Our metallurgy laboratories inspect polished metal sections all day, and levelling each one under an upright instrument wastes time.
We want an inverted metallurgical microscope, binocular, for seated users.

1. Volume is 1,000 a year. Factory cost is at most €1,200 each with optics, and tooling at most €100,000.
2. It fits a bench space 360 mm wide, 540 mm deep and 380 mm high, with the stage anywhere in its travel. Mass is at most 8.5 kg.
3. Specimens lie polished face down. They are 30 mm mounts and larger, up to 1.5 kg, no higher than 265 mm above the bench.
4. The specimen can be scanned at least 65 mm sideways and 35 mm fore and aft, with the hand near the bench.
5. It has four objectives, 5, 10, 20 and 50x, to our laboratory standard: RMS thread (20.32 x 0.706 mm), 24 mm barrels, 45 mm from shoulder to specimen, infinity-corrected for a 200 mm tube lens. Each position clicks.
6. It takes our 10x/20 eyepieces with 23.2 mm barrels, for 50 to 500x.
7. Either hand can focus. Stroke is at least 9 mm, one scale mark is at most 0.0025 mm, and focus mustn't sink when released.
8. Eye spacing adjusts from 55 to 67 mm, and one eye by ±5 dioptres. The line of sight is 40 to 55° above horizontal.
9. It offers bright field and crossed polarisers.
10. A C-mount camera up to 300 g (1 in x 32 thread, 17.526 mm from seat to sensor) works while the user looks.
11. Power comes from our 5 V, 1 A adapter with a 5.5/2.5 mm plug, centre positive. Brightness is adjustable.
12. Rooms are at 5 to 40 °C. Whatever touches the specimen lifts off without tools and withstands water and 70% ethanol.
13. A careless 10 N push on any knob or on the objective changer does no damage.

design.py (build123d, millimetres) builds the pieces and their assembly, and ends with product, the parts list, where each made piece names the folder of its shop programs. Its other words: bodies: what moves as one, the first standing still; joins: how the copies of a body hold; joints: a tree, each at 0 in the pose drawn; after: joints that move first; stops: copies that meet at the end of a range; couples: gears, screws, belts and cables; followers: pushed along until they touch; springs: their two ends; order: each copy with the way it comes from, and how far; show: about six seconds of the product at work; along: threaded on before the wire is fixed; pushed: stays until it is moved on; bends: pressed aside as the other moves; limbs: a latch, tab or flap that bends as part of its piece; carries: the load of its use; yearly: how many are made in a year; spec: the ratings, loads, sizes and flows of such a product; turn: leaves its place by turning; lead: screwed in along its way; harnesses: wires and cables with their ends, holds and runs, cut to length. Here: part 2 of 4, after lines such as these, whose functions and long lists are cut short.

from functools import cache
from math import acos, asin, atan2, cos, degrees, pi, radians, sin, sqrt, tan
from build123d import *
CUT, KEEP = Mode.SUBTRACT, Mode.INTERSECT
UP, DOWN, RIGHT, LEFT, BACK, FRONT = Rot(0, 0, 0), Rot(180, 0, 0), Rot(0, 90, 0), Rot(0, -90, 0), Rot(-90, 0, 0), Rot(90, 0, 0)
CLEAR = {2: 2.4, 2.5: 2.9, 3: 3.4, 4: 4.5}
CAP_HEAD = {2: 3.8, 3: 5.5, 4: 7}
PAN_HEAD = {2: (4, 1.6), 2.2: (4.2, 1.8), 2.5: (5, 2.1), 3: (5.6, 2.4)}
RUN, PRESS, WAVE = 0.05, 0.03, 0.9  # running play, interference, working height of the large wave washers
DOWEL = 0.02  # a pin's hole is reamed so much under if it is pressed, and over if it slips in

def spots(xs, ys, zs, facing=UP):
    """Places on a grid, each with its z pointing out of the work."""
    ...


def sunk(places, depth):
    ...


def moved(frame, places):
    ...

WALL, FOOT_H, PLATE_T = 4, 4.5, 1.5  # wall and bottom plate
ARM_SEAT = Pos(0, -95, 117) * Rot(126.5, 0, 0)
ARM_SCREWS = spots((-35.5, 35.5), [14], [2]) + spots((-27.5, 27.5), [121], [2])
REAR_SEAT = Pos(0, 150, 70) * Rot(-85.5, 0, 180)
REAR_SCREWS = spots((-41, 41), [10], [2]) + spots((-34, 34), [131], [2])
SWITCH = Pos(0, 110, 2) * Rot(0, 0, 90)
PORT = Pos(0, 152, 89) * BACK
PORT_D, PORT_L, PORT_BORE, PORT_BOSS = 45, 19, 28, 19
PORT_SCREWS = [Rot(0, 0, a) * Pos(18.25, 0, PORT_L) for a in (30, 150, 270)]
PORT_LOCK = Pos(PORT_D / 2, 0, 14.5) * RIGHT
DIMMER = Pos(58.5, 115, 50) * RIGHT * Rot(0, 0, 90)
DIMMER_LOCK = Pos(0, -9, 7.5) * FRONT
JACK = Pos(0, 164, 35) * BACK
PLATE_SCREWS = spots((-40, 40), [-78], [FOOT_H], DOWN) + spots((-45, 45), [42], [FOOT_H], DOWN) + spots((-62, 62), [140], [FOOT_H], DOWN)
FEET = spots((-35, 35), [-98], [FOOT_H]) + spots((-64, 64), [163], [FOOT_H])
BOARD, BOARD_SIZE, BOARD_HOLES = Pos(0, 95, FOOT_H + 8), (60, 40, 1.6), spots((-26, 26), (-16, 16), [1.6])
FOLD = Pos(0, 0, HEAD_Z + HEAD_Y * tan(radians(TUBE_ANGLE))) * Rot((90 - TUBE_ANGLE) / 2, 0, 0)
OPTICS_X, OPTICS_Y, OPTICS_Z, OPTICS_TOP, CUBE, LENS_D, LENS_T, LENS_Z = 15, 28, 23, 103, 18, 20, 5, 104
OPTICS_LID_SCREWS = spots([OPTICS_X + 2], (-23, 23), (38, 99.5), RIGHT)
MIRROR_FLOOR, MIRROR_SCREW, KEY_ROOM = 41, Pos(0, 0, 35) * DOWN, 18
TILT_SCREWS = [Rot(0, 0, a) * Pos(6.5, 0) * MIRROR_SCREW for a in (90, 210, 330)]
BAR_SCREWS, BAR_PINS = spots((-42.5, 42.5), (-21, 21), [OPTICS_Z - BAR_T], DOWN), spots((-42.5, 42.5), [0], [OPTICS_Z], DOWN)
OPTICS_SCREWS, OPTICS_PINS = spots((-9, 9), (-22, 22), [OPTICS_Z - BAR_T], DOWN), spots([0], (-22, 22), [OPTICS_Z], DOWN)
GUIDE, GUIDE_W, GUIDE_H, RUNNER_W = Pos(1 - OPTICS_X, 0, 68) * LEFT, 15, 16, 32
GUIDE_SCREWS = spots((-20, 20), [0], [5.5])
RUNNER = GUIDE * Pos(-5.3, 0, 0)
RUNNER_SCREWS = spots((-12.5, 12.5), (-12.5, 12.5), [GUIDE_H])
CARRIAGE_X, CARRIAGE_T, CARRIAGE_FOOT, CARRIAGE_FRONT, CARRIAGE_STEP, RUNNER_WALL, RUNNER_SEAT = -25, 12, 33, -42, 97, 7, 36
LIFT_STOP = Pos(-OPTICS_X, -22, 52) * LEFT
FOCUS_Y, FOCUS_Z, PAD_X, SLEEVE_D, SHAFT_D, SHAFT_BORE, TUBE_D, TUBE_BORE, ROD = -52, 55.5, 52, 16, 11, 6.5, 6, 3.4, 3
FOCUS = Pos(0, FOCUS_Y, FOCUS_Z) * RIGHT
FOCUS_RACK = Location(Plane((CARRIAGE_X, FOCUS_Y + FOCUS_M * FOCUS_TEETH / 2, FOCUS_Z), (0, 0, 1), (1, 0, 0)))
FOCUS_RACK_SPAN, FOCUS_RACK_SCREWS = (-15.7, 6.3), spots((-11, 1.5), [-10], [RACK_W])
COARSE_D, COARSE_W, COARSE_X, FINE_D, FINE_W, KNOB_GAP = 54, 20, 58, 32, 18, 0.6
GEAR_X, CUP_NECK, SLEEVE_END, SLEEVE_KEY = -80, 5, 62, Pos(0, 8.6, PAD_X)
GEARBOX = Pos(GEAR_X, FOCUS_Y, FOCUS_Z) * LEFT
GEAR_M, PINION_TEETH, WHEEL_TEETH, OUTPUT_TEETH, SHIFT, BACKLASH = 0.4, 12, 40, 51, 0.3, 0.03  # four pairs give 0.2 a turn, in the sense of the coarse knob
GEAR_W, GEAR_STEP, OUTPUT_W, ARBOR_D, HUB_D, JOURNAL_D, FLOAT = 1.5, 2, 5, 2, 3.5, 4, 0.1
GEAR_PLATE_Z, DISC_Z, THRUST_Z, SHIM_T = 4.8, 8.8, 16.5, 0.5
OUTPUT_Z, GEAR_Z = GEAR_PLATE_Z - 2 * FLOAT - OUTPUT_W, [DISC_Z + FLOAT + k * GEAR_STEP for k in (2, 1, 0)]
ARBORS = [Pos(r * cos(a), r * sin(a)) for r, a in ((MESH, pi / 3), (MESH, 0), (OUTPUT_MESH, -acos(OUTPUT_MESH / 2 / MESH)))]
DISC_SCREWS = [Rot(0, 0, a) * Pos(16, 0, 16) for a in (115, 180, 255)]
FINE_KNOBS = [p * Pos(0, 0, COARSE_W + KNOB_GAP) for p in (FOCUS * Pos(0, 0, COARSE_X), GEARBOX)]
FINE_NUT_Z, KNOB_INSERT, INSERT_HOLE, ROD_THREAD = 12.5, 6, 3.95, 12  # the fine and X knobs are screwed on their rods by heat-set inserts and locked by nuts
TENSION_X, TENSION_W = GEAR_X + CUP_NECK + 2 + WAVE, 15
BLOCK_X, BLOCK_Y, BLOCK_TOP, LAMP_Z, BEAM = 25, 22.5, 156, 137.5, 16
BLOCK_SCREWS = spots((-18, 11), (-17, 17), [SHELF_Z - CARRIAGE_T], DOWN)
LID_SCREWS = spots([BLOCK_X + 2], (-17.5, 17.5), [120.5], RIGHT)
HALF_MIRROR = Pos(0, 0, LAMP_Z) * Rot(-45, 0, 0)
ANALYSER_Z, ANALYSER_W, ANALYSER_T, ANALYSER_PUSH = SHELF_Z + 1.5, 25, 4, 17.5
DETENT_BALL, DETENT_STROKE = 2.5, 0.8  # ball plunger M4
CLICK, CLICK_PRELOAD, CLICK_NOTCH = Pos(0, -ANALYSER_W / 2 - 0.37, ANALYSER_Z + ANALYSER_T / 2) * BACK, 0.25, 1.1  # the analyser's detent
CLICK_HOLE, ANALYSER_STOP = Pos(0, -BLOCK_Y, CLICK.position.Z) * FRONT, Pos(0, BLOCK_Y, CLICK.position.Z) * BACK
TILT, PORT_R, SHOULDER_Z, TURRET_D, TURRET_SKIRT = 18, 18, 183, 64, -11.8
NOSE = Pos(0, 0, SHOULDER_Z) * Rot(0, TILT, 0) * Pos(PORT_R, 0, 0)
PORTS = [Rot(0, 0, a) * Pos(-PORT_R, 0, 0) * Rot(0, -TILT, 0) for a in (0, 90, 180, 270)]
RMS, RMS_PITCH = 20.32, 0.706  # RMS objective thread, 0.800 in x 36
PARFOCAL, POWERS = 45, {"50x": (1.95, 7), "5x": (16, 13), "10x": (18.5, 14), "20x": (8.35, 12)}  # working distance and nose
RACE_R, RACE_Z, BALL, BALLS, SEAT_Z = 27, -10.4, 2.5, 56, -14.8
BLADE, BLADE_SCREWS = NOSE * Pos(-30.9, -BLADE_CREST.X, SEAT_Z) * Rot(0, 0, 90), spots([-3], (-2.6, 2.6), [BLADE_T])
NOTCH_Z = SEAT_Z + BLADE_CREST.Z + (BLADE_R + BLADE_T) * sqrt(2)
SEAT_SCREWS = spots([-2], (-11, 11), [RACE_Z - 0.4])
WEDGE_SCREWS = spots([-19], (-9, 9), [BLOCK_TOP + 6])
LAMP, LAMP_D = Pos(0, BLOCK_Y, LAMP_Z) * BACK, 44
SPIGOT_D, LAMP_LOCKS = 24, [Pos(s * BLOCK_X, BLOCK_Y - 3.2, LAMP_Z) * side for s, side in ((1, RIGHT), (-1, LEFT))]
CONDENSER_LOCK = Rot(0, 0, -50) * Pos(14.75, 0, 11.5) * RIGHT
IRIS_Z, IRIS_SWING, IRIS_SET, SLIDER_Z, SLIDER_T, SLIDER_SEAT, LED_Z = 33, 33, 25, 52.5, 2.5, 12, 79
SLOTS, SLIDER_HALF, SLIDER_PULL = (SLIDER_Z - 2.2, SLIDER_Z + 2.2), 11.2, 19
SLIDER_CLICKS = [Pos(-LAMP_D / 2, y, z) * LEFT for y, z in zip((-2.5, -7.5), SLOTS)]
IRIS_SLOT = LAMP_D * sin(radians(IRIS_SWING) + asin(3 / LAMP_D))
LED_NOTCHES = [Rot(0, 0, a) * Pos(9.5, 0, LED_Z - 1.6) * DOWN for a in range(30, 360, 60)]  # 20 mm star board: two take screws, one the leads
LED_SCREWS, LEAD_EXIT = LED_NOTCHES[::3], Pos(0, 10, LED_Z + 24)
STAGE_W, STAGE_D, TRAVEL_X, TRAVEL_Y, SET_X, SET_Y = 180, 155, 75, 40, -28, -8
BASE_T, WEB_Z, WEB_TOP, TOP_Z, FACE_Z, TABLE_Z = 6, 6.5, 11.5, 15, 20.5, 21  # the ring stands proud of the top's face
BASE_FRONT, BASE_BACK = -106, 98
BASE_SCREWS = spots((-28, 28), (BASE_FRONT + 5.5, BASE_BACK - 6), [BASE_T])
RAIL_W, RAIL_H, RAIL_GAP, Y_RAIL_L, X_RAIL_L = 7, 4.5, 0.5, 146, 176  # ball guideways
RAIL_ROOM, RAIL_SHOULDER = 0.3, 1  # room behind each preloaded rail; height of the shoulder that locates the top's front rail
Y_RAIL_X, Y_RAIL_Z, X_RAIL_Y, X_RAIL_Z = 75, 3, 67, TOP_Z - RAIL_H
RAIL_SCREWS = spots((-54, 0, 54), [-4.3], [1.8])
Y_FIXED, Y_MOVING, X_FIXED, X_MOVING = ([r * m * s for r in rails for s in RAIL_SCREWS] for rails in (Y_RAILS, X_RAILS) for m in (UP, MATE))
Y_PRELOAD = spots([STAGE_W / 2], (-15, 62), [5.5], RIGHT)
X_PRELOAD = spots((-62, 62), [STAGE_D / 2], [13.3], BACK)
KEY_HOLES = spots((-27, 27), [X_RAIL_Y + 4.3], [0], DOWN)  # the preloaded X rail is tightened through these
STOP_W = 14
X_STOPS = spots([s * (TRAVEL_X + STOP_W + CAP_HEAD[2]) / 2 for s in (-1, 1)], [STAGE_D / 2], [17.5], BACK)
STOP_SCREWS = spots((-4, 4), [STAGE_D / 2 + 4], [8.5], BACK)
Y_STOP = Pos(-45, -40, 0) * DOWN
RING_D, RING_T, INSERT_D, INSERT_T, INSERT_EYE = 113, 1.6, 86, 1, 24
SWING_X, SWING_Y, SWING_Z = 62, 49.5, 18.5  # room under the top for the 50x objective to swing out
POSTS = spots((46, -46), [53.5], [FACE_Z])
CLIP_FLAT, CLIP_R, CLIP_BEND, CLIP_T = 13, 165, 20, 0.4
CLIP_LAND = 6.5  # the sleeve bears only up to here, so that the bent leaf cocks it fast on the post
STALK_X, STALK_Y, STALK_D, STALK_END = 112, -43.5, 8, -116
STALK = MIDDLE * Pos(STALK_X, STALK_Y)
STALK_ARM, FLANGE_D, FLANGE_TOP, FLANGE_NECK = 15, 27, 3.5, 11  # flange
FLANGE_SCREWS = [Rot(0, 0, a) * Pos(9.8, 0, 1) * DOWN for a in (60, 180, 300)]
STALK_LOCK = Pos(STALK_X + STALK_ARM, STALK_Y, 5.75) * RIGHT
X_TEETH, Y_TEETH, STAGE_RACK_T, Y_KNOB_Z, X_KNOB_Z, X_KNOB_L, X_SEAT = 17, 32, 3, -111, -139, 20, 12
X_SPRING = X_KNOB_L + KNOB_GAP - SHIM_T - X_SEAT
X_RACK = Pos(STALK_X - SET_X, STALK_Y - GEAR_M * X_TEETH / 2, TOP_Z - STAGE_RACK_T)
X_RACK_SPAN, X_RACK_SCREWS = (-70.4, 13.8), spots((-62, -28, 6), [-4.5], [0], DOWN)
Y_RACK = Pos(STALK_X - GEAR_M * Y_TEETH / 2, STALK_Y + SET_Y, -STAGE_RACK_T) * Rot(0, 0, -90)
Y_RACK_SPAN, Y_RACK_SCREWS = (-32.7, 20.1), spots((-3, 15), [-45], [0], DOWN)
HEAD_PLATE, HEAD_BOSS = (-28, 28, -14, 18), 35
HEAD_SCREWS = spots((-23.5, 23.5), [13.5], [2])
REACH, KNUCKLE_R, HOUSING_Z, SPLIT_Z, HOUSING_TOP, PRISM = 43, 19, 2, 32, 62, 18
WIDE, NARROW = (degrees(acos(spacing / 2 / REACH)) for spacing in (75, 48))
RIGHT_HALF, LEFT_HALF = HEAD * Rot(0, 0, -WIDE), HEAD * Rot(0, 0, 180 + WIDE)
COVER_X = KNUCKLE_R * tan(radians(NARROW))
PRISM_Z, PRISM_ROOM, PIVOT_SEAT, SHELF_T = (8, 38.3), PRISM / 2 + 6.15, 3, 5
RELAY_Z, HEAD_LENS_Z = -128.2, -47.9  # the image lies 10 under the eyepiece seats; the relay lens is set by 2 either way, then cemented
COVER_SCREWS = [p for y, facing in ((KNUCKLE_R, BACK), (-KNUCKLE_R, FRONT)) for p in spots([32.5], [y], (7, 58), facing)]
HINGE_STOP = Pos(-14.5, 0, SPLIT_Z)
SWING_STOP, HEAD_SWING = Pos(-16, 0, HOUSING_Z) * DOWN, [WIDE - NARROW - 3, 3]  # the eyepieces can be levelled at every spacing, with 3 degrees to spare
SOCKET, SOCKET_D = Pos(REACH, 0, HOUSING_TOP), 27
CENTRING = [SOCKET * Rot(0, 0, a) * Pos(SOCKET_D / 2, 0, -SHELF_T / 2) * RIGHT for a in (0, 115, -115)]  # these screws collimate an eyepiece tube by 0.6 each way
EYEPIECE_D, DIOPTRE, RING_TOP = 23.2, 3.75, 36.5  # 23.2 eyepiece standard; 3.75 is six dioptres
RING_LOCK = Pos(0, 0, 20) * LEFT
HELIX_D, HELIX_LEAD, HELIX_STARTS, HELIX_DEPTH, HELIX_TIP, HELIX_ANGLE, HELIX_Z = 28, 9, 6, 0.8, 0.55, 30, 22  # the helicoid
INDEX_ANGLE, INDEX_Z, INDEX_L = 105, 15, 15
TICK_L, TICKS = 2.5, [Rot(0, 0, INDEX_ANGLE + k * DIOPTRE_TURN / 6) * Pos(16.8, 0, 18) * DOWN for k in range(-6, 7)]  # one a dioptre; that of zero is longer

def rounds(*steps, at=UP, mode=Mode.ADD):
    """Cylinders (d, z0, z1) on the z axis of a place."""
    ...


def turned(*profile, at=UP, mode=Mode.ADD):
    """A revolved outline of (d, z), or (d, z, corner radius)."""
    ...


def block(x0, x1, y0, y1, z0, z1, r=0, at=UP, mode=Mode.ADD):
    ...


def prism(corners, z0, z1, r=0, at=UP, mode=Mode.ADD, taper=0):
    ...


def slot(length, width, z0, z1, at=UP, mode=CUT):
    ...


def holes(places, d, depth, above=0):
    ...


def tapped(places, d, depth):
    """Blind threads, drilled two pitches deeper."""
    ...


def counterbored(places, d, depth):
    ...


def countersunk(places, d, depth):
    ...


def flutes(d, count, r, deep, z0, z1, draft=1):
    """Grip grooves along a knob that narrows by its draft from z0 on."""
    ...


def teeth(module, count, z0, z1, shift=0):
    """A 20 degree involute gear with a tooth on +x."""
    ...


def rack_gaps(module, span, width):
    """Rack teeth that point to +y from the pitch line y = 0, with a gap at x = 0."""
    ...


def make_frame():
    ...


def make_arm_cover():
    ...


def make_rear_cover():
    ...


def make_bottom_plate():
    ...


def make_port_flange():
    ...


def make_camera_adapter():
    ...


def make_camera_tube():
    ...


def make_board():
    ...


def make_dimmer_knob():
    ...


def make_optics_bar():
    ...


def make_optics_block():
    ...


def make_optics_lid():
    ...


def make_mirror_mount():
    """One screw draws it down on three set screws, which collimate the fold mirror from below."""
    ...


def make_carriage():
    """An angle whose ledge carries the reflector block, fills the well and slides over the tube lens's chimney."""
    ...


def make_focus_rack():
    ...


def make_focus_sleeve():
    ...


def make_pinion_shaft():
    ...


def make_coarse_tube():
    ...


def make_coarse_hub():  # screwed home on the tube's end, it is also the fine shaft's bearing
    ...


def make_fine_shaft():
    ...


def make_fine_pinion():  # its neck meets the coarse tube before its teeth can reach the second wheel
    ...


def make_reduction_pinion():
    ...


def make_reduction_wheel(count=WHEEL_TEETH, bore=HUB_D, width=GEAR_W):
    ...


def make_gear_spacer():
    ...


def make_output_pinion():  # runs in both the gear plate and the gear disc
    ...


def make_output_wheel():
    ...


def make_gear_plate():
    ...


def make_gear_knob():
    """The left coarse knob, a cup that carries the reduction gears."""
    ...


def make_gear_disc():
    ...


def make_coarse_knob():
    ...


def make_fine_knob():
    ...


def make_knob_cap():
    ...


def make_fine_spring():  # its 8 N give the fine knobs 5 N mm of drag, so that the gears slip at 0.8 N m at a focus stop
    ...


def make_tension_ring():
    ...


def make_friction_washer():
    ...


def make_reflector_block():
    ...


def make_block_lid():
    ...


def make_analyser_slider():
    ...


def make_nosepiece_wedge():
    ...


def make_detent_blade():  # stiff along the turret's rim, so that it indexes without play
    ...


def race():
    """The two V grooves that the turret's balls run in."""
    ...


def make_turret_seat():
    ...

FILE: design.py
def make_turret():
    cone = [(d, 1.2 + (PORT_R - d / 2) * tan(radians(TILT))) for d in (TURRET_D, 11)]
    with BuildPart() as turret:
        turned((4.1, RACE_Z + 0.4), (58, RACE_Z + 0.4), (58, TURRET_SKIRT), (TURRET_D, TURRET_SKIRT), *cone, (4.1, cone[1][1]))
        race()
        holes(PORTS, RMS, 15)
        holes(PORTS, 24.5, 0, 6)
        for a in (0, 90):
            prism([(0, NOTCH_Z), (-2, NOTCH_Z - 2), (2, NOTCH_Z - 2)], -40, 40, at=Rot(0, 0, a) * FRONT, mode=CUT)
    return turret.part


STUD_Z = 1.2 + (PORT_R - 5.5) * tan(radians(TILT))


def make_turret_stud():
    with BuildPart() as stud:
        rounds((3, SEAT_Z - 0.5, RACE_Z - 1.4), (2.2, RACE_Z - 1.4, RACE_Z - 0.4), (4, RACE_Z - 0.4, STUD_Z + 0.6), (9, STUD_Z + 0.6, STUD_Z + 3))
        block(-5, 5, -0.5, 0.5, STUD_Z + 2, STUD_Z + 3, mode=CUT)
    return stud.part


# Illuminator; z runs back from the block
def make_condenser_tube():
    """The lens in its spigot images the iris, 2.2 times as large, in the objective. Two cone points in the groove draw the spigot home."""
    with BuildPart() as tube:
        rounds((SPIGOT_D - RUN, -6, -4), (22.4, -4, -2), (SPIGOT_D - RUN, -2, 0), (28, 0, 2.5), (22, 2.5, 4.5), (29.5, 4.5, 21), (42, 21, 29.5))
        rounds((20.1, -6, 1), (18, 1, 7.5), (20.1, 7.5, 23), (36.4, 23, 25), (36, 25, 29.5), mode=CUT)
        holes([CONDENSER_LOCK], 3, 6)
    return tube.part


def make_field_stop():  # in the condenser's focal plane, where the field is 2.5 across
    with BuildPart() as stop:
        rounds((20, 7.5, 22))
        rounds((BEAM, 7.5, 21), (3.5, 21, 22), mode=CUT)
    return stop.part


def make_lamp_tube():
    with BuildPart() as tube:
        rounds((36, 24, 28), (34.6, 28, 29.5), (LAMP_D, 29.5, LED_Z + 6))
        rounds((30.1, 24, IRIS_Z + 3), (18, IRIS_Z, 62), (20.1, 62, 70), (30, 70, LED_Z + 6), (30.4, 70, LED_Z - 1), mode=CUT)
        slot(IRIS_SLOT, 3.2, 5, 25, Pos(0, 0, IRIS_Z) * RIGHT * Rot(0, 0, 90))
        for z in SLOTS:
            slot(24.6, SLIDER_T + 0.2, -25, 25, Pos(0, 0, z) * FRONT)
        block(-25, 25, -25, -SLIDER_SEAT, SLIDER_Z - 4.4, SLIDER_Z + 4.4, mode=CUT)
        slot(33, 8.8, SLIDER_SEAT, 25, Pos(0, 0, SLIDER_Z) * BACK)
        tapped(SLIDER_CLICKS, 4, 10.7)
    return tube.part


def make_heat_sink():
    with BuildPart() as sink:
        rounds((30, LED_Z, LED_Z + 4.5), (28.6, LED_Z + 4.5, LED_Z + 6), (28, LED_Z + 6, LED_Z + 24))
        rounds(*[(LAMP_D, LED_Z + z, LED_Z + z + 2) for z in (6, 10, 14, 18, 22)])
        tapped(sunk(LED_SCREWS, 1.6), 2.5, 5.5)
        holes([LEAD_EXIT], 5, 24)
    return sink.part


def make_filter_slider():
    """The second is turned over, so that the tabs stand side by side. Drawn up to its notch, it leaves the beam clear."""
    with BuildPart() as slider:
        side = [(SLIDER_HALF - 1, 20), (SLIDER_HALF, 18), (SLIDER_HALF, -SLIDER_SEAT), (17, -SLIDER_SEAT), (17, -20)]
        prism([(-x, y) for x, y in side] + [(2, -26), (2, -42.5), (15, -42.5), (15, -26)] + side[::-1], 0, SLIDER_T)
        fillet(slider.edges().filter_by(Axis.Z).group_by(Axis.Y)[0], 3)
        holes(spots([0], (0, SLIDER_PULL), [SLIDER_T]), 16.3, SLIDER_T)
        holes([Pos(s * (SLIDER_HALF + 1.3), SLIDER_PULL + p.position.Y, SLIDER_T) for s, p in zip((-1, 1), SLIDER_CLICKS)], 3, SLIDER_T)
    return slider.part


def make_iris_lever():
    with BuildPart() as lever:
        rounds((2, 11.5, 13.8), (1.5, 13.8, 14.8), (3, 14.8, 28), (4.5, 28, 34))
        chamfer(lever.edges().sort_by(Axis.Z)[-1], 0.5)
    return lever.part


# Stage
def make_stage_base():
    with BuildPart() as base:
        half = Y_RAIL_X - RAIL_GAP
        block(-half, half, BASE_FRONT, BASE_BACK, 0, BASE_T, 4)
        for s in (-1, 1):
            block(s * (Y_RAIL_X - RAIL_W), s * 80, BASE_FRONT, BASE_BACK, Y_RAIL_Z, BASE_T, mode=CUT)
        block(-16, 63, -43, 43, 0, BASE_T, 20, mode=CUT)
        countersunk(BASE_SCREWS, 4, BASE_T)
        holes(Y_FIXED, 2, 6)
        holes([Y_STOP], 3, BASE_T)
        holes(moved(Y_RACK, Y_RACK_SCREWS) + KEY_HOLES, 4, 10)
    return base.part


def make_stage_middle():
    half, front, back, outer = STAGE_W / 2, -X_RAIL_Y - RAIL_W, STAGE_D / 2, Y_RAIL_X + RAIL_W
    with BuildPart() as plate:
        with BuildSketch(Plane.XY.offset(1)) as outline:
            Polygon((-half, front), (half, front), (half, STALK_Y - 21), (STALK_X + STALK_ARM, STALK_Y - 21), (STALK_X + STALK_ARM, STALK_Y + 17), (half, STALK_Y + 17), (half, back), (-half, back), align=None)
            fillet(outline.vertices().filter_by_position(Axis.Y, front + 1, 0), 6.5)
        extrude(amount=WEB_TOP - 1)
        block(half, 140, -90, 90, 8, WEB_TOP, mode=CUT)
        block(-outer, outer + RAIL_ROOM, -90, 90, 0, WEB_Z, mode=CUT)
        for s, wall in ((-1, outer), (1, outer + RAIL_ROOM)):
            block(s * (Y_RAIL_X - RAIL_W - 1), s * wall, -90, 90, 0, Y_RAIL_Z + RAIL_H, mode=CUT)
            block(-half, half, s * (X_RAIL_Y - RAIL_W), s * 90, X_RAIL_Z, WEB_TOP, mode=CUT)
        block(-16, 58, -58, 58, 0, WEB_TOP, 16, mode=CUT)
        slot(TRAVEL_Y + 3, 3.4, -WEB_TOP, 0, Y_STOP * Rot(0, 0, 90))
        holes(X_FIXED + Y_MOVING, 2, 6)
        rounds((FLANGE_NECK, 0, 8), (FLANGE_D + 0.4, 0, FLANGE_TOP), at=Pos(STALK_X, STALK_Y), mode=CUT)
        holes([STALK_LOCK] + moved(Pos(STALK_X, STALK_Y), FLANGE_SCREWS), 2.5, 11)
        holes(KEY_HOLES, 4, WEB_TOP)
        holes(Y_PRELOAD, 2.5, half - outer)
        tapped(sunk(STOP_SCREWS, 4), 2, 5)
    return plate.part


def make_stage_top():
    half, back = STAGE_W / 2, STAGE_D / 2
    with BuildPart() as plate:
        with BuildSketch(Plane.XY.offset(X_RAIL_Z + RAIL_GAP)) as outline:
            Polygon((-half, -back), (161, -back), (161, -45), (half, -5), (half, back), (-half, back), align=None)
            fillet(outline.vertices().filter_by_position(Axis.Y, -50, 0), 10)
            fillet(outline.vertices().filter_by(lambda v: abs(v.Y) == back), 3)
        extrude(amount=FACE_Z - X_RAIL_Z - RAIL_GAP)
        block(-100, 170, -90, X_RAIL_Y + RAIL_W + RAIL_ROOM, 0, TOP_Z, mode=CUT)
        block(-X_RAIL_L / 2, X_RAIL_L / 2, -X_RAIL_Y - RAIL_W - 1.5, -X_RAIL_Y - RAIL_W, TOP_Z - RAIL_SHOULDER, TOP_Z)
        rounds((RING_D - 4, 0, TABLE_Z), (RING_D, TABLE_Z - RING_T, TABLE_Z), mode=CUT)
        block(-SWING_X, SWING_X, -SWING_Y, SWING_Y, 0, SWING_Z, 8.5, mode=CUT)
        holes(POSTS, 4, 6)
        tapped(sunk(X_MOVING, 1.8) + moved(X_RACK, sunk(X_RACK_SCREWS, STAGE_RACK_T)), 2, 3.4)
        tapped(X_STOPS, 2, 6)
        holes(X_PRELOAD, 2.5, back - X_RAIL_Y - RAIL_W)
    return plate.part


def make_stage_stop():
    with BuildPart() as stop:
        block(-STOP_W / 2, STOP_W / 2, STAGE_D / 2, STAGE_D / 2 + 4, WEB_Z - 0.2, 18.3)
        block(-10, 10, STAGE_D / 2, STAGE_D / 2 + 0.5, X_RAIL_Z, 20, mode=CUT)
        holes(STOP_SCREWS, CLEAR[2], 4)
    return stop.part


def make_stage_ring():
    with BuildPart() as ring:
        rounds((RING_D - 0.3, -RING_T, 0))
        chamfer(ring.edges().sort_by(Axis.Z)[-1], 0.4)
        rounds((INSERT_D - 6, -RING_T, 0), (INSERT_D + 0.3, -INSERT_T, 0), mode=CUT)
    return ring.part


def make_stage_insert():
    return make_round(INSERT_D, INSERT_T, INSERT_EYE)


def make_clip_post():
    with BuildPart() as post:
        rounds((4, -5.5, -1.2), (3, -1.2, 0), (9, 0, 7), (4 - RUN, 7, 47))
        chamfer(post.edges().sort_by(Axis.Z)[-1], 0.5)
    return post.part


def make_clip_sleeve():
    with BuildPart() as sleeve:
        rounds((6, -1.5, CLIP_T), (13, CLIP_T, 2.5), (7, 2.5, 15))
        rounds((4, -2, 15), (4.5, CLIP_LAND, 15), mode=CUT)
    return sleeve.part


def make_clip_leaf():
    with BuildPart() as leaf:
        with BuildSketch():
            Circle(6.5)
            Rectangle(CLIP_FLAT, 7, align=(Align.MIN, Align.CENTER))
            Circle(3.05, mode=CUT)
        extrude(amount=CLIP_T)
        revolve(leaf.faces().sort_by(Axis.X)[-1], Axis((CLIP_FLAT, 0, -CLIP_R), (0, 1, 0)), CLIP_BEND)
        fillet(leaf.faces().sort_by(Axis.X)[-1].edges().sort_by(SortBy.LENGTH)[:2], 2)
    return leaf.part


def make_x_rack():  # set into mesh within the play of its screws
    with BuildPart() as rack:
        block(*X_RACK_SPAN, GEAR_M - 9, GEAR_M, 0, STAGE_RACK_T)
        rack_gaps(GEAR_M, X_RACK_SPAN, STAGE_RACK_T)
        counterbored(X_RACK_SCREWS, 2, STAGE_RACK_T)
    return rack.part


def make_y_rack():
    back, front = Y_RACK_SPAN
    with BuildPart() as rack:
        prism([(back, GEAR_M), (back, -27), (-9, -50), (front, -50), (front, GEAR_M)], 0, STAGE_RACK_T)
        rack_gaps(GEAR_M, Y_RACK_SPAN, STAGE_RACK_T)
        holes(Y_RACK_SCREWS, CLEAR[4], STAGE_RACK_T)
    return rack.part


def make_stalk_flange():
    with BuildPart() as flange:
        rounds((FLANGE_D, 1, FLANGE_TOP), (FLANGE_NECK - RUN, FLANGE_TOP, WEB_TOP - 0.5))
        rounds((STALK_D, 0, WEB_TOP), mode=CUT)
        countersunk(FLANGE_SCREWS, 2.5, FLANGE_TOP)
    return flange.part


def make_stalk_post():
    with BuildPart() as post:
        rounds((STALK_D - RUN, STALK_END, WEB_TOP))
        rounds((5, STALK_END, WEB_TOP), (5.5, WEB_TOP - 10, WEB_TOP), mode=CUT)
    return post.part


def make_stalk_tube():
    with BuildPart() as tube:
        rounds((11, Y_KNOB_Z, -3.5), (10 + PRESS, -3.5, 1))
        rounds((STALK_D, Y_KNOB_Z, 1), mode=CUT)
    return tube.part


def make_stalk_shaft():
    with BuildPart() as shaft:
        rounds((ROD, X_KNOB_Z + 2.4, TOP_Z - 0.5))
        chamfer(shaft.edges().filter_by(GeomType.CIRCLE), 0.3)
    return shaft.part


def make_stalk_collar():
    with BuildPart() as collar:
        rounds((13, STALK_END - 2.4, Y_KNOB_Z - 0.6))
        rounds((STALK_D, STALK_END - 0.5, 0), (ROD + 0.1, X_KNOB_Z, 0), mode=CUT)
        holes([Pos(-6.5, 0, STALK_END + 2.2) * LEFT], 2, 4)
    return collar.part


def make_x_pinion():
    with BuildPart() as pinion:
        teeth(GEAR_M, X_TEETH, WEB_TOP, TOP_Z - 0.3)
        rounds((5.5 - RUN, WEB_TOP - 6, WEB_TOP))
        rounds((ROD + 0.02, 0, TOP_Z), mode=CUT)
    return pinion.part


def make_y_pinion():
    with BuildPart() as pinion:
        teeth(GEAR_M, Y_TEETH, -3.5, 1)
        rounds((10, -4, 1), mode=CUT)
    return pinion.part


def make_y_knob():
    with BuildPart() as knob:
        turned((23, 0), (27, 0), (26.4, 17), (24.5, 18), (17, 18, 0.6), (16.6, 24), (10.95, 24), (10.95, 1), (14.6, 1), (15.2, 15.8, 0.7), (22.4, 15.8, 0.7))
        flutes(27, 36, 0.7, 0.4, 0, 18)
    return knob.part


def make_x_knob():
    nut = X_SEAT - KNOB_INSERT
    with BuildPart() as knob:
        turned((18, 0), (22, 0), (21.3, X_KNOB_L - 1), (19.5, X_KNOB_L), (6.8, X_KNOB_L), (6.4, X_SEAT), (INSERT_HOLE, X_SEAT), (INSERT_HOLE, nut), (9.2, nut), (10.4, 17.8, 0.7), (17.3, 17.8, 0.7))
        flutes(22, 30, 0.7, 0.4, 0, X_KNOB_L)
    return knob.part


def make_x_spring():  # its 27 N give the X knob 25 N mm of drag
    return make_round(5.4, X_SPRING, 3.8)


# Head
def make_head_plate():
    x0, x1, y0, y1 = HEAD_PLATE
    with BuildPart() as plate:
        block(x0 + 0.2, x1 - 0.2, y0 + 0.2, y1 - 0.2, -4, HOUSING_Z, 4.5)
        rounds((2 * KNUCKLE_R - 0.4, -4, HOUSING_Z), (HEAD_BOSS - RUN, -14, -4))
        rounds((20, -4, HOUSING_Z), (29, -14, HOUSING_Z - PIVOT_SEAT), (30, -14, -6), mode=CUT)
        counterbored(HEAD_SCREWS, 3, 6)
        with BuildSketch(Plane.XY.offset(HOUSING_Z)):
            with BuildLine(mode=Mode.PRIVATE):
                way = CenterArc((0, 0), -SWING_STOP.position.X, 180 - WIDE + HEAD_SWING[0] + 0.36, HEAD_SWING[1] - HEAD_SWING[0] - 0.72)
            SlotArc(way, 3.2)
        extrude(amount=-2.2, mode=CUT)
    return plate.part


def make_relay_tube():
    with BuildPart() as tube:
        rounds((24, -141, -16), (33, -15.5, -14), (28.6, -16, -12.5), (30, -12.5, -8))
        rounds((18, -141, 0), (LENS_D + 0.1, -141, RELAY_Z + 2), (LENS_D + 0.1, HEAD_LENS_Z, 0), mode=CUT)
    return tube.part


def make_pivot_bush():
    top = PIVOT_SEAT + WAVE
    with BuildPart() as bush:
        rounds((18, -5.5, -1.2), (16.9, -1.2, 0), (20 - RUN, 0, top), (28, top, top + 2))
        rounds((15, -6, 8), mode=CUT)
        holes(spots((-11.5, 11.5), [0], [top + 2]), 2, 1)
    return bush.part


def carrier(z0, z1, prism_z):
    """Half of the hinged head: its knuckle from z0 to z1, a spine, and the shelf for the eyepiece tube."""
    half = KNUCKLE_R - 2.1
    rounds((2 * KNUCKLE_R, z0, z1))
    block(0, COVER_X, -KNUCKLE_R, KNUCKLE_R, z0, z1)
    nose = KNUCKLE_R / sin(radians(2 * NARROW))
    side = [(COVER_X, KNUCKLE_R), (COVER_X, half), (36, half)]
    prism([(nose, 0)] + [(x, -y) for x, y in side] + side[::-1], HOUSING_Z + 0.3, HOUSING_TOP)
    block(COVER_X, 40, -20, 20, 0, HOUSING_Z + 2.7, mode=CUT)
    block(30, REACH, -half, half, HOUSING_TOP - SHELF_T, HOUSING_TOP)
    rounds((2 * half, -SHELF_T, 0), at=SOCKET)
    rounds((SOCKET_D, -HOUSING_TOP, 0), at=SOCKET, mode=CUT)
    holes(CENTRING, 2, 1, 6)
    block(-PRISM_ROOM, PRISM_ROOM, prism_z, prism_z + PRISM + 0.4, -PRISM / 2 - 0.5, 40, 6.1, Plane.YZ.location, CUT)
    tapped(sunk(COVER_SCREWS, 2.1), 2, 4.7)


def make_right_carrier():
    with BuildPart() as body:
        carrier(HOUSING_Z, SPLIT_Z, PRISM_Z[0])
        rounds((18, 0, SPLIT_Z), mode=CUT)
        holes([HINGE_STOP, SWING_STOP], 3 - DOWEL, 5)
    return body.part


def make_left_carrier():
    with BuildPart() as body:
        carrier(SPLIT_Z, HOUSING_TOP, PRISM_Z[1])
        rounds((20, SPLIT_Z, HOUSING_TOP), (29, SPLIT_Z + PIVOT_SEAT, HOUSING_TOP), mode=CUT)
        with BuildSketch(Plane.XY.offset(SPLIT_Z)):
            with BuildLine(mode=Mode.PRIVATE):
                way = CenterArc((0, 0), -HINGE_STOP.position.X, -2 * NARROW + 0.4, 2 * (NARROW - WIDE) - 0.8)
            SlotArc(way, 3.2)
        extrude(amount=2.2, mode=CUT)
    return body.part


def prism_cover_body(less):
    """The outside of a prism cover, or with less its inside; it narrows outward for draft."""
    half, floor = KNUCKLE_R - less, HOUSING_Z + 0.3 + less
    with BuildPart() as body:
        with BuildSketch():
            with BuildLine():
                arc = ThreePointArc((REACH + 0.2, 0.1 - half), (REACH + half + 0.1, 0), (REACH + 0.2, half - 0.1))
                Polyline(arc @ 1, (COVER_X, half + 0.05), (COVER_X, -half - 0.05), arc @ 0)
            make_face()
        extrude(amount=HOUSING_TOP + 1)
        prism([(COVER_X, floor), (39 - 0.4 * less, floor + 0.2), (65 - 0.4 * less, floor + 30), (65, HOUSING_TOP - 0.4), (COVER_X, HOUSING_TOP)], -25, 25, at=FRONT, mode=KEEP)
    return body.part


def make_prism_cover():
    with BuildPart() as cover:
        add(prism_cover_body(0))
        add(prism_cover_body(2), mode=CUT)
        countersunk(COVER_SCREWS, 2, 3)
    return cover.part


def make_hinge_cap():
    with BuildPart() as cap:
        turned((0, -1), (25, -1), (25, -3), (28.8, -3), (28.8, 0), (36, 0), (35.9, 0.8), (34, 1.5), (0, 1.5))
    return cap.part


def lead_in(z):
    """The eyepiece's bore, chamfered at its mouth z."""
    turned((0, 12), (EYEPIECE_D + RUN, 12), (EYEPIECE_D + RUN, z - 0.8), (EYEPIECE_D + RUN + 1, z), (0, z), mode=CUT)


def helicoid(root, rise, z0):
    """Trapezoidal grooves from their root diameter, outward or inward by rise."""
    half = HELIX_TIP / 2 + abs(rise) * tan(radians(HELIX_ANGLE / 2))
    with BuildPart(mode=Mode.PRIVATE) as groove:
        with BuildLine():
            path = Helix(HELIX_LEAD, 11, root / 2, (0, 0, z0))
        with BuildSketch(Plane.XZ):
            Polygon((root / 2, z0 - HELIX_TIP / 2), (root / 2 + rise, z0 - half), (root / 2 + rise, z0 + half), (root / 2, z0 + HELIX_TIP / 2), align=None)
        sweep(path=path, is_frenet=True)
    for k in range(HELIX_STARTS):
        add(Rot(0, 0, (k + 0.25) * 360 / HELIX_STARTS) * groove.part, mode=CUT)


def eyepiece_tube_blank():
    ledge, top = RING_LOCK.position.Z + 1 + DIOPTRE, RING_TOP - 2.5 - DIOPTRE
    with BuildPart() as tube:
        rounds((SOCKET_D - 1.2, -4.5, -3.2), (24, -3.2, 0), (34, 0, 5), (26, 5, ledge), (HELIX_D, ledge, top))
        rounds((21, -6, 12), mode=CUT)
        lead_in(top)
    return tube.part


@cache
def make_eyepiece_tube():
    with BuildPart() as tube:
        add(eyepiece_tube_blank())
        slot(INDEX_L, 1, 12.8, 14, Rot(0, 0, INDEX_ANGLE) * Pos(0, 0, INDEX_Z) * RIGHT)  # index of the dioptre scale
        helicoid(HELIX_D - 2 * HELIX_DEPTH, 1, HELIX_Z)
    return tube.part


def dioptre_ring_blank():
    with BuildPart() as ring:
        rounds((33, 18, RING_TOP))
        chamfer(ring.edges().filter_by(GeomType.CIRCLE), 0.5)
        rounds((28.4, 18, HELIX_Z), (HELIX_D - 2 * HELIX_DEPTH + 0.2, HELIX_Z, RING_TOP - 5), (28.4, RING_TOP - 5, RING_TOP - 2.5), mode=CUT)
        lead_in(RING_TOP)
    return ring.part


@cache
def make_dioptre_ring():
    with BuildPart() as ring:
        add(dioptre_ring_blank())
        holes([RING_LOCK], 2, 0, 20)
        holes(TICKS, 1, TICK_L)
        holes([TICKS[6]], 1, 2 * TICK_L)
        helicoid(HELIX_D + RUN, -1, HELIX_Z - HELIX_LEAD / HELIX_STARTS / 2)
    return ring.part


# Bought optics
def make_eyepiece():
    with BuildPart() as body:
        turned((20, -20), (EYEPIECE_D, -20), (EYEPIECE_D, 0), (32.5, 0), (33.5, 0.5), (33.5, 20), (32.5, 20.5), (33.5, 21), (33.5, 25), (31.5, 26), (25, 26), (23, 24), (23, 19), (20, 19))
    return body.part


def make_lens(d=LENS_D, thick=LENS_T, bulge=1):
    with BuildPart() as lens:
        with BuildSketch(Plane.XZ):
            with BuildLine():
                edge = Polyline((0, thick), (0, 0), (d / 2, 0), (d / 2, thick - bulge))
                TangentArc(edge @ 0, edge @ 1, tangent=(1, 0))
            make_face()
        revolve(axis=Axis.Z)
    return lens.part


def make_objective(working_distance, nose):
    tip = PARFOCAL - working_distance
    with BuildPart() as body:
        turned((14, 2), (14, -4.5), (RMS - 0.08, -4.5), (RMS - 0.08, 0), (24, 0), (24, 5), (23, 5.5), (24, 6), (24, tip - 12), (23.2, tip - 11.5), (24, tip - 11), (24, tip - 9),
               (nose + 6, tip - 3), (nose, tip), (nose - 3, tip), (nose - 3, tip - 2.5), (nose - 4, tip - 2.5))
    return body.part


def make_sprung_barrel():
    with BuildPart() as barrel:
        add(make_objective(*POWERS["50x"]))
        rounds((13 + RUN, 29, PARFOCAL), mode=CUT)
    return barrel.part


def make_sprung_nose():  # retreats by 2 when it meets a specimen or the stage
    with BuildPart() as nose:
        add(make_objective(*POWERS["50x"]))
        rounds((13, 31, PARFOCAL), mode=KEEP)
    return nose.part


def make_front_lens(working_distance, nose):
    with BuildPart() as lens:
        rounds((nose - 3, PARFOCAL - working_distance - 2.5, PARFOCAL - working_distance - 0.5))
    return lens.part


def make_glass(x, y, thick):
    with BuildPart() as glass:
        block(-x / 2, x / 2, -y / 2, y / 2, -thick, 0)
    return glass.part


def make_prism(lean):
    """A rhomboid that carries the beam out to an eyepiece; with no lean, a splitter is cemented to its inner end."""
    with BuildPart() as glass:
        prism([(-PRISM / 2, 0), (REACH - PRISM / 2, 0), (REACH + PRISM / 2, PRISM), (lean - PRISM / 2, PRISM)], -PRISM / 2, PRISM / 2, at=FRONT)
    return glass.part


def make_round(d, length, bore=0):
    with BuildPart() as body:
        rounds((d, 0, length))
        if bore:
            rounds((bore, 0, length), mode=CUT)
    return body.part


def make_iris():
    with BuildPart() as housing:
        turned((18, -3), (30, -3), (30, -1.8), (21.9, -1.8), (21.9, 1.8), (30, 1.8), (30, 3), (18, 3), (18, 0.2), (5, 0.2), (5, -0.2), (18, -0.2))
    return housing.part


def make_iris_ring():
    with BuildPart() as ring:
        rounds((29.6, -1.75, 1.75))
        rounds((22, -2, 2), mode=CUT)
        holes([RIGHT], 2, 0, 16)
    return ring.part


# Bought mechanical and electrical parts
def make_screw(kind, d, length):
    with BuildPart() as screw:
        rounds((d, -length, 0))
        top = 0
        if kind == "ISO4762":
            top = d
            rounds((CAP_HEAD[d], 0, top))
        elif kind == "ISO10642":
            turned((0, 0), (0, -1.12 * d), (2.24 * d, 0))
        elif kind == "ISO4027":
            chamfer(screw.edges().sort_by(Axis.Z)[0], 0.375 * d)
        elif kind != "ISO4026":
            head, top = PAN_HEAD[d]
            turned((0, 0), (head, 0), (head, 0.45 * top), (0.6 * head, top), (0, top))
        with BuildSketch(Plane.XY.offset(top)):
            if kind in ("ISO7045", "TAPPING"):
                Rectangle(0.9 * d, 0.2 * d)
                Rectangle(0.2 * d, 0.9 * d)
            else:
                RegularPolygon(0.3 * d, 6)
        extrude(amount=-0.5 * d, mode=CUT)
    return screw.part


def make_foot():
    with BuildPart() as foot:
        turned((0, 0), (16, 0), (13.4, -FOOT_H), (0, -FOOT_H))
    return foot.part


def make_port_cap():
    with BuildPart() as cap:
        turned((25.4, -2.8), (28, -2.8), (28, 1, 0.5), (0, 1), (0, 0), (25.4, 0))
    return cap.part


def make_thumb_screw():
    with BuildPart() as screw:
        rounds((3, -10, 0), (6, 0, 5), (12, 5, 7.5))
    return screw.part


def make_nut(d, flats, height):
    with BuildPart() as nut:
        with BuildSketch():
            RegularPolygon(flats / 2, 6, major_radius=False)
            Circle(d / 2, mode=CUT)
        extrude(amount=height)
    return nut.part


def make_wave_washer(bore, d, thick, height):
    wave = (height - thick) / 2
    rims = [Edge.make_spline([(r * cos(radians(a)), r * sin(radians(a)), wave + wave * cos(radians(3 * a))) for a in range(0, 360, 10)], periodic=True) for r in (bore / 2, d / 2)]
    with BuildPart() as washer:
        extrude(Face.make_surface_from_curves(*rims), amount=thick, dir=(0, 0, 1))
    return washer.part


def guide_section(length, play, mode):
    half = GUIDE_W / 2 + play
    side = [(half, -play), (half, 5), (half - 1.2, 6.2), (half - 1.2, 7), (half, 8.2), (half, 10 + play)]
    prism(side + [(-y, z) for y, z in reversed(side)], -length / 2, length / 2, at=Plane.YZ.location, mode=mode)


def make_guide_rail():
    with BuildPart() as rail:
        guide_section(70, 0, Mode.ADD)
        holes(GUIDE_SCREWS, 3.5, 6)
        holes(GUIDE_SCREWS, 6, 0, 5)
    return rail.part


def make_guide_runner():
    with BuildPart() as runner:
        block(-29.4, 29.4, -RUNNER_W / 2, RUNNER_W / 2, 4, GUIDE_H)
        guide_section(60, 0.03, CUT)
        holes(RUNNER_SCREWS, 3, 4)
    return runner.part


def make_stage_rail(length, balls=0):
    """One V rail of a ball guideway; balls is the length of the caged row that lies in it."""
    v, z = 2.5 / sqrt(2), RAIL_H / 2
    with BuildPart() as rail:
        block(-length / 2, length / 2, -RAIL_W, -RAIL_GAP, 0, RAIL_H - RAIL_GAP)
        prism([(-v, z), (0, z - v), (0, z + v)], -length, length, at=Plane.YZ.location, mode=CUT)
        if balls:
            prism([(-v, z), (-0.02, z - v + 0.02), (v - 0.04, z), (-0.02, z + v - 0.02)], -balls / 2, balls / 2, at=Plane.YZ.location)
        holes(RAIL_SCREWS, CLEAR[2], 2)
        holes(RAIL_SCREWS, 4.2, 0, 3)
    return rail.part


def make_ball_ring():
    with BuildPart() as cage:
        rounds((2 * RACE_R + 3.4, -0.2, 0.2))
        rounds((2 * RACE_R - 3.4, -1, 1), mode=CUT)
        with PolarLocations(RACE_R, BALLS):
            Sphere(BALL / 2)
    return cage.part


def make_plunger():
    with BuildPart() as body:
        rounds((4, -9, 0))
        rounds((DETENT_BALL + 0.1, -5.5, -0.15), (DETENT_BALL - 0.04, -1, 0), mode=CUT)
        block(-3, 3, -0.3, 0.3, -9, -8.3, mode=CUT)
    return body.part


def make_plunger_ball():
    with BuildPart() as ball:
        with Locations((0, 0, DETENT_STROKE - DETENT_BALL / 2)):
            Sphere(DETENT_BALL / 2)
    return ball.part


def make_led():
    with BuildPart() as led:
        rounds((20, LED_Z - 1.6, LED_Z), (8, LED_Z - 4, LED_Z), (5.5, LED_Z - 6.5, LED_Z))
        fillet(led.edges().sort_by(Axis.Z)[0], 2.4)
        holes(LED_NOTCHES, 3.2, 2)
    return led.part


def make_grommet():
    with BuildPart() as grommet:
        turned((2.6, -5), (5, -5), (5, 0), (8, 0), (7, 1.5), (2.6, 1.5))
    return grommet.part


def make_potentiometer():
    with BuildPart() as body:
        rounds((16.5, -8.5, 0), (7, 0, 7))
        block(-7, 7, -12.5, 0, -3.3, -1.9)
        for x in (-5, 0, 5):
            block(x - 1.1, x + 1.1, -17.5, 0, -3.8, -3.3)
        block(7.35, 8.25, -1.2, 1.2, -0.5, 1.5)
        rounds((6.1, -1.5, 7), mode=CUT)
    return body.part


def make_potentiometer_shaft():
    with BuildPart() as shaft:
        rounds((6, -1.4, 20))
        block(-4, 4, -4, -1.5, 10, 20, mode=CUT)
    return shaft.part


def make_jack():
    with BuildPart() as jack:
        rounds((13.8, 0, 2), (12, -14, 0))
        rounds((6.3, -8, 2), mode=CUT)
        rounds((2.45, -8, 0))
        for x in (-4, 0):
            block(x - 0.2, x + 0.2, -1.1, 1.1, -18.5, -14)
    return jack.part


def make_switch():
    with BuildPart() as housing:
        block(-10.5, 10.5, -7.5, 7.5, 0, 2, 1)
        block(-9.45, 9.45, -6.35, 6.35, -12.5, 0)
        for s in (-1, 1):
            prism([(s * 9.4, -0.8), (s * 10.15, -2.9), (s * 9.4, -8)], -2.9, 2.9, at=FRONT)
        block(-8.45, 8.45, -5.65, 5.65, -4.6, 2, mode=CUT)
        rounds((1.3, -6.1, 6.1), at=Pos(0, 0, 1) * FRONT, mode=CUT)
        for x in (0, 7):
            block(x - 0.4, x + 0.4, -2.4, 2.4, -20, -12.5)
    return housing.part


def make_rocker():
    with BuildPart() as rocker:
        off = Pos(0, 0, 1) * Rot(0, -10, 0) * FRONT
        prism([(-8.3, -2), (8.3, -2), (8.3, 2.76), (0, 1.3), (-8.3, 2.76)], -5.5, 5.5, at=off)
        rounds((16.6, -6, 6), at=off, mode=KEEP)
        rounds((1.2, -6.05, 6.05), at=off)
    return rocker.part


SCREWS = {
    "Cover screw": ("ISO7045", 3, 6), "Lid screw": ("ISO7045", 3, 8), "LED screw": ("ISO7045", 2.5, 6), "Disc screw": ("TAPPING", 2.2, 16),
    "Rail screw": ("ISO4762", 2, 5), "Stop screw": ("ISO4762", 2, 8), "Runner screw": ("ISO4762", 3, 6), "Guide screw": ("ISO4762", 3, 10),
    "Head screw": ("ISO4762", 3, 8), "Rack screw": ("ISO4762", 3, 16), "Port screw": ("ISO4762", 3, 20), "Mount screw": ("ISO4762", 4, 12),
    "Base rail screw": ("ISO4762", 2, 4), "Small sunk screw": ("ISO10642", 2, 6), "Seat screw": ("ISO10642", 3, 10), "Stage screw": ("ISO10642", 4, 12),
    "Ring set screw": ("ISO4026", 2, 3), "Knob set screw": ("ISO4026", 2, 6), "Preload screw": ("ISO4026", 2.5, 3), "Lamp set screw": ("ISO4026", 3, 5),
    "Clamp set screw": ("ISO4026", 4, 8), "Stalk set screw": ("ISO4026", 2.5, 8), "Tilt screw": ("ISO4026", 3, 8), "Analyser stop screw": ("ISO4026", 3, 10),
    "Bar screw": ("ISO4762", 4, 20), "Mirror screw": ("ISO4762", 3, 12), "Y rack screw": ("ISO4762", 4, 8), "Blade screw": ("ISO7045", 2, 4),
    "Block screw": ("ISO10642", 4, 20), "Flange screw": ("ISO10642", 2.5, 6), "X rack screw": ("ISO4762", 2, 4),
}
POINTED = {"Centring screw": ("ISO4027", 2, 4), "Spigot screw": ("ISO4027", 3, 12)}

if __name__ == "__main__":
    screw = {name: make_screw(*size) for name, size in (SCREWS | POINTED).items()}
    lens, polariser = make_lens(), make_round(16, 2)

    pinion, wheel, fine_knob, slider = make_reduction_pinion(), make_reduction_wheel(), make_fine_knob(), make_filter_slider()
    sockets = [half * SOCKET for half in (RIGHT_HALF, LEFT_HALF)]
    pivots = [RIGHT_HALF * Pos(0, 0, HOUSING_Z) * DOWN, RIGHT_HALF * Pos(0, 0, SPLIT_Z)]
    train = [p.position for p in (UP, *ARBORS, UP)]
    meshes = [Rot(0, 0, degrees(atan2(b.Y - a.Y, b.X - a.X))) for a, b in zip(train, train[1:])]  # from each pinion toward its wheel
    x_knob = STALK * Pos(0, 0, X_KNOB_Z)
    nut_seats = sunk(FINE_KNOBS, -FINE_NUT_Z) + [x_knob * Pos(0, 0, X_SEAT - KNOB_INSERT) * DOWN]
    slider_clicks = [LAMP * p * DOWN for p in sunk(SLIDER_CLICKS, LAMP_D / 2 - SLIDER_HALF - 0.3)]
    assembly = Compound(children=[
        Location() * make_frame(),  # Frame-1
        ARM_SEAT * make_arm_cover(),  # Arm cover-1
        REAR_SEAT * make_rear_cover(),  # Rear cover-1
        Location() * make_bottom_plate(),  # Bottom plate-1
        *[p * make_foot() for p in FEET],  # Foot
        *[p * screw["Cover screw"] for p in moved(ARM_SEAT, ARM_SCREWS) + moved(REAR_SEAT, REAR_SCREWS) + PLATE_SCREWS + moved(BOARD, BOARD_HOLES)],  # Cover screw
        *[p * make_round(4.2, 8, 3) for p in moved(BOARD, sunk(BOARD_HOLES, 9.6))],  # Standoff
        BOARD * make_board(),  # Driver board-1
        DIMMER * make_potentiometer(),  # Potentiometer-1
        DIMMER * make_potentiometer_shaft(),  # Potentiometer shaft-1
        DIMMER * Pos(0, 0, WALL) * make_nut(7, 10, 2.5),  # Potentiometer nut-1
        DIMMER * Pos(0, 0, 8) * make_dimmer_knob(),  # Dimmer knob-1
        DIMMER * Pos(0, 0, 8) * DIMMER_LOCK * Pos(0, 0, -1.5) * screw["Knob set screw"],  # Knob set screw-1
        JACK * make_jack(),  # Jack-1
        JACK * Pos(0, 0, -WALL - 4.3) * make_nut(12, 14, 4.3),  # Jack nut-1
        REAR_SEAT * SWITCH * make_switch(),  # Switch-1
        REAR_SEAT * SWITCH * make_rocker(),  # Switch rocker-1
        PORT * make_port_flange(),  # Port flange-1
        *[PORT * p * screw["Port screw"] for p in sunk(PORT_SCREWS, 3)],  # Port screw
        PORT * make_camera_adapter(),  # Camera adapter-1
        PORT * Pos(0, 0, -11) * DOWN * make_lens(12.5),  # Camera lens-1
        PORT * make_camera_tube(),  # Camera tube-1
        PORT * Pos(0, 0, PORT_L + 4) * make_port_cap(),  # Port cap-1
        PORT * PORT_LOCK * Pos(0, 0, -0.5 - RUN / 2) * screw["Clamp set screw"],  # Clamp set screw-1

        Location() * make_optics_bar(),  # Optics bar-1
        Location() * make_optics_block(),  # Optics block-1
        Location() * make_optics_lid(),  # Optics lid-1
        *[p * screw["Bar screw"] for p in sunk(BAR_SCREWS + OPTICS_SCREWS, 4)],  # Bar screw
        *[p * make_round(4, 10) for p in sunk(BAR_PINS + OPTICS_PINS, 5)],  # Bar dowel
        Location() * make_mirror_mount(),  # Mirror mount-1
        MIRROR_SCREW * screw["Mirror screw"],  # Mirror screw-1
        *[p * screw["Tilt screw"] for p in sunk(TILT_SCREWS, -1)],  # Tilt screw
        FOLD * make_glass(CUBE, 24, 3),  # Fold mirror-1
        Pos(0, 0, PORT.position.Z + CUBE / 2) * make_glass(CUBE, CUBE, CUBE),  # Camera splitter-1
        Pos(0, 0, LENS_Z) * lens,  # Tube lens-1
        GUIDE * make_guide_rail(),  # Guide rail-1
        RUNNER * make_guide_runner(),  # Guide runner-1
        *[GUIDE * p * screw["Guide screw"] for p in GUIDE_SCREWS],  # Guide screw
        LIFT_STOP * Pos(0, 0, -7.5) * make_round(5, 24),  # Focus stop pin-1
        Location() * make_carriage(),  # Carriage-1
        *[RUNNER * p * screw["Runner screw"] for p in sunk(RUNNER_SCREWS, 4.4 - RUNNER_WALL)],  # Runner screw
        FOCUS_RACK * make_focus_rack(),  # Focus rack-1
        *[FOCUS_RACK * p * screw["Rack screw"] for p in FOCUS_RACK_SCREWS],  # Rack screw

        FOCUS * make_focus_sleeve(),  # Focus sleeve-1
        FOCUS * SLEEVE_KEY * Pos(0, 0, -6.3) * make_round(3, 6),  # Sleeve pin-1
        FOCUS * Pos(0, 0, PAD_X) * make_nut(14, 21, 7),  # Sleeve nut-1
        FOCUS * make_pinion_shaft(),  # Pinion shaft-1
        FOCUS * make_coarse_tube(),  # Coarse tube-1
        FOCUS * make_fine_shaft(),  # Fine shaft-1
        FOCUS * Pos(0, 0, TENSION_X) * make_tension_ring(),  # Tension ring-1
        FOCUS * Pos(0, 0, GEAR_X + CUP_NECK) * make_friction_washer(),  # Friction washer-1
        FOCUS * Pos(0, 0, TENSION_X - WAVE) * make_wave_washer(20.3, 28, 0.3, WAVE),  # Wave washer-1
        FOCUS * make_coarse_hub(),  # Coarse hub-1
        FOCUS * Pos(0, 0, COARSE_X) * make_coarse_knob(),  # Coarse knob-1
        GEARBOX * make_gear_knob(),  # Gear knob-1
        GEARBOX * make_gear_plate(),  # Gear plate-1
        GEARBOX * make_gear_disc(),  # Gear disc-1
        *[GEARBOX * p * screw["Disc screw"] for p in DISC_SCREWS],  # Disc screw
        *[GEARBOX * p * Pos(0, 0, GEAR_PLATE_Z + 0.2) * make_round(ARBOR_D, 12) for p in ARBORS[:2]],  # Gear pin
        *[GEARBOX * p * Pos(0, 0, z) * make_gear_spacer() for p, z in zip(ARBORS, (GEAR_Z[2], GEAR_Z[1] + GEAR_W))],  # Gear spacer
        GEARBOX * meshes[0] * make_fine_pinion(),  # Fine pinion-1
        *[GEARBOX * p * Pos(0, 0, z) * turn * Rot(0, 0, 180 / WHEEL_TEETH) * wheel for p, z, turn in zip(ARBORS, GEAR_Z, meshes)],  # Reduction wheel
        *[GEARBOX * p * Pos(0, 0, z) * turn * pinion for p, z, turn in zip(ARBORS, GEAR_Z[1:], meshes[1:])],  # Reduction pinion
        GEARBOX * ARBORS[2] * meshes[3] * make_output_pinion(),  # Output pinion-1
        GEARBOX * Pos(0, 0, OUTPUT_Z) * meshes[3] * make_output_wheel(),  # Output wheel-1
        *[p * make_round(6, SHIM_T, ROD + RUN) for p in (GEARBOX * Pos(0, 0, THRUST_Z), GEARBOX * Pos(0, 0, COARSE_W), x_knob * Pos(0, 0, X_SEAT + X_SPRING))],  # Thrust washer
        GEARBOX * Pos(0, 0, COARSE_W + SHIM_T) * make_fine_spring(),  # Fine spring-1
        *[p * fine_knob for p in FINE_KNOBS],  # Fine knob
        *[p * make_round(4, -KNOB_INSERT, ROD) for p in nut_seats],  # Knob insert
        *[p * make_nut(ROD, 5.5, 2.4) for p in nut_seats],  # Knob nut
        *[p * make_knob_cap() for p in sunk(FINE_KNOBS, 1 - FINE_W)],  # Knob cap

        Location() * make_reflector_block(),  # Reflector block-1
        Location() * make_block_lid(),  # Block lid-1
        *[p * screw["Lid screw"] for p in LID_SCREWS + OPTICS_LID_SCREWS],  # Lid screw
        *[p * screw["Block screw"] for p in BLOCK_SCREWS],  # Block screw
        HALF_MIRROR * make_glass(24, 23, 1),  # Half mirror-1
        Pos(0, 0, ANALYSER_Z) * make_analyser_slider(),  # Analyser slider-1
        ANALYSER_STOP * Pos(0, 0, -1.4) * screw["Analyser stop screw"],  # Analyser stop screw-1
        *[p * polariser for p in (Pos(ANALYSER_PUSH, 0, ANALYSER_Z + ANALYSER_T - 2.1), LAMP * Pos(0, 0, SLOTS[0] - 1))],  # Polariser
        Location() * make_nosepiece_wedge(),  # Nosepiece wedge-1
        *[p * screw["Mount screw"] for p in WEDGE_SCREWS],  # Mount screw
        BLADE * make_detent_blade(),  # Detent blade-1
        *[BLADE * p * screw["Blade screw"] for p in BLADE_SCREWS],  # Blade screw
        NOSE * make_turret_seat(),  # Turret seat-1
        *[NOSE * p * screw["Seat screw"] for p in SEAT_SCREWS],  # Seat screw
        NOSE * Pos(0, 0, RACE_Z) * make_ball_ring(),  # Ball ring-1
        NOSE * make_turret(),  # Turret-1
        NOSE * make_turret_stud(),  # Turret stud-1
        NOSE * Pos(0, 0, STUD_Z) * make_wave_washer(4.3, 9, 0.15, 0.6),  # Turret spring washer-1
        *[p * make_plunger() for p in (CLICK, *slider_clicks)],  # Detent plunger
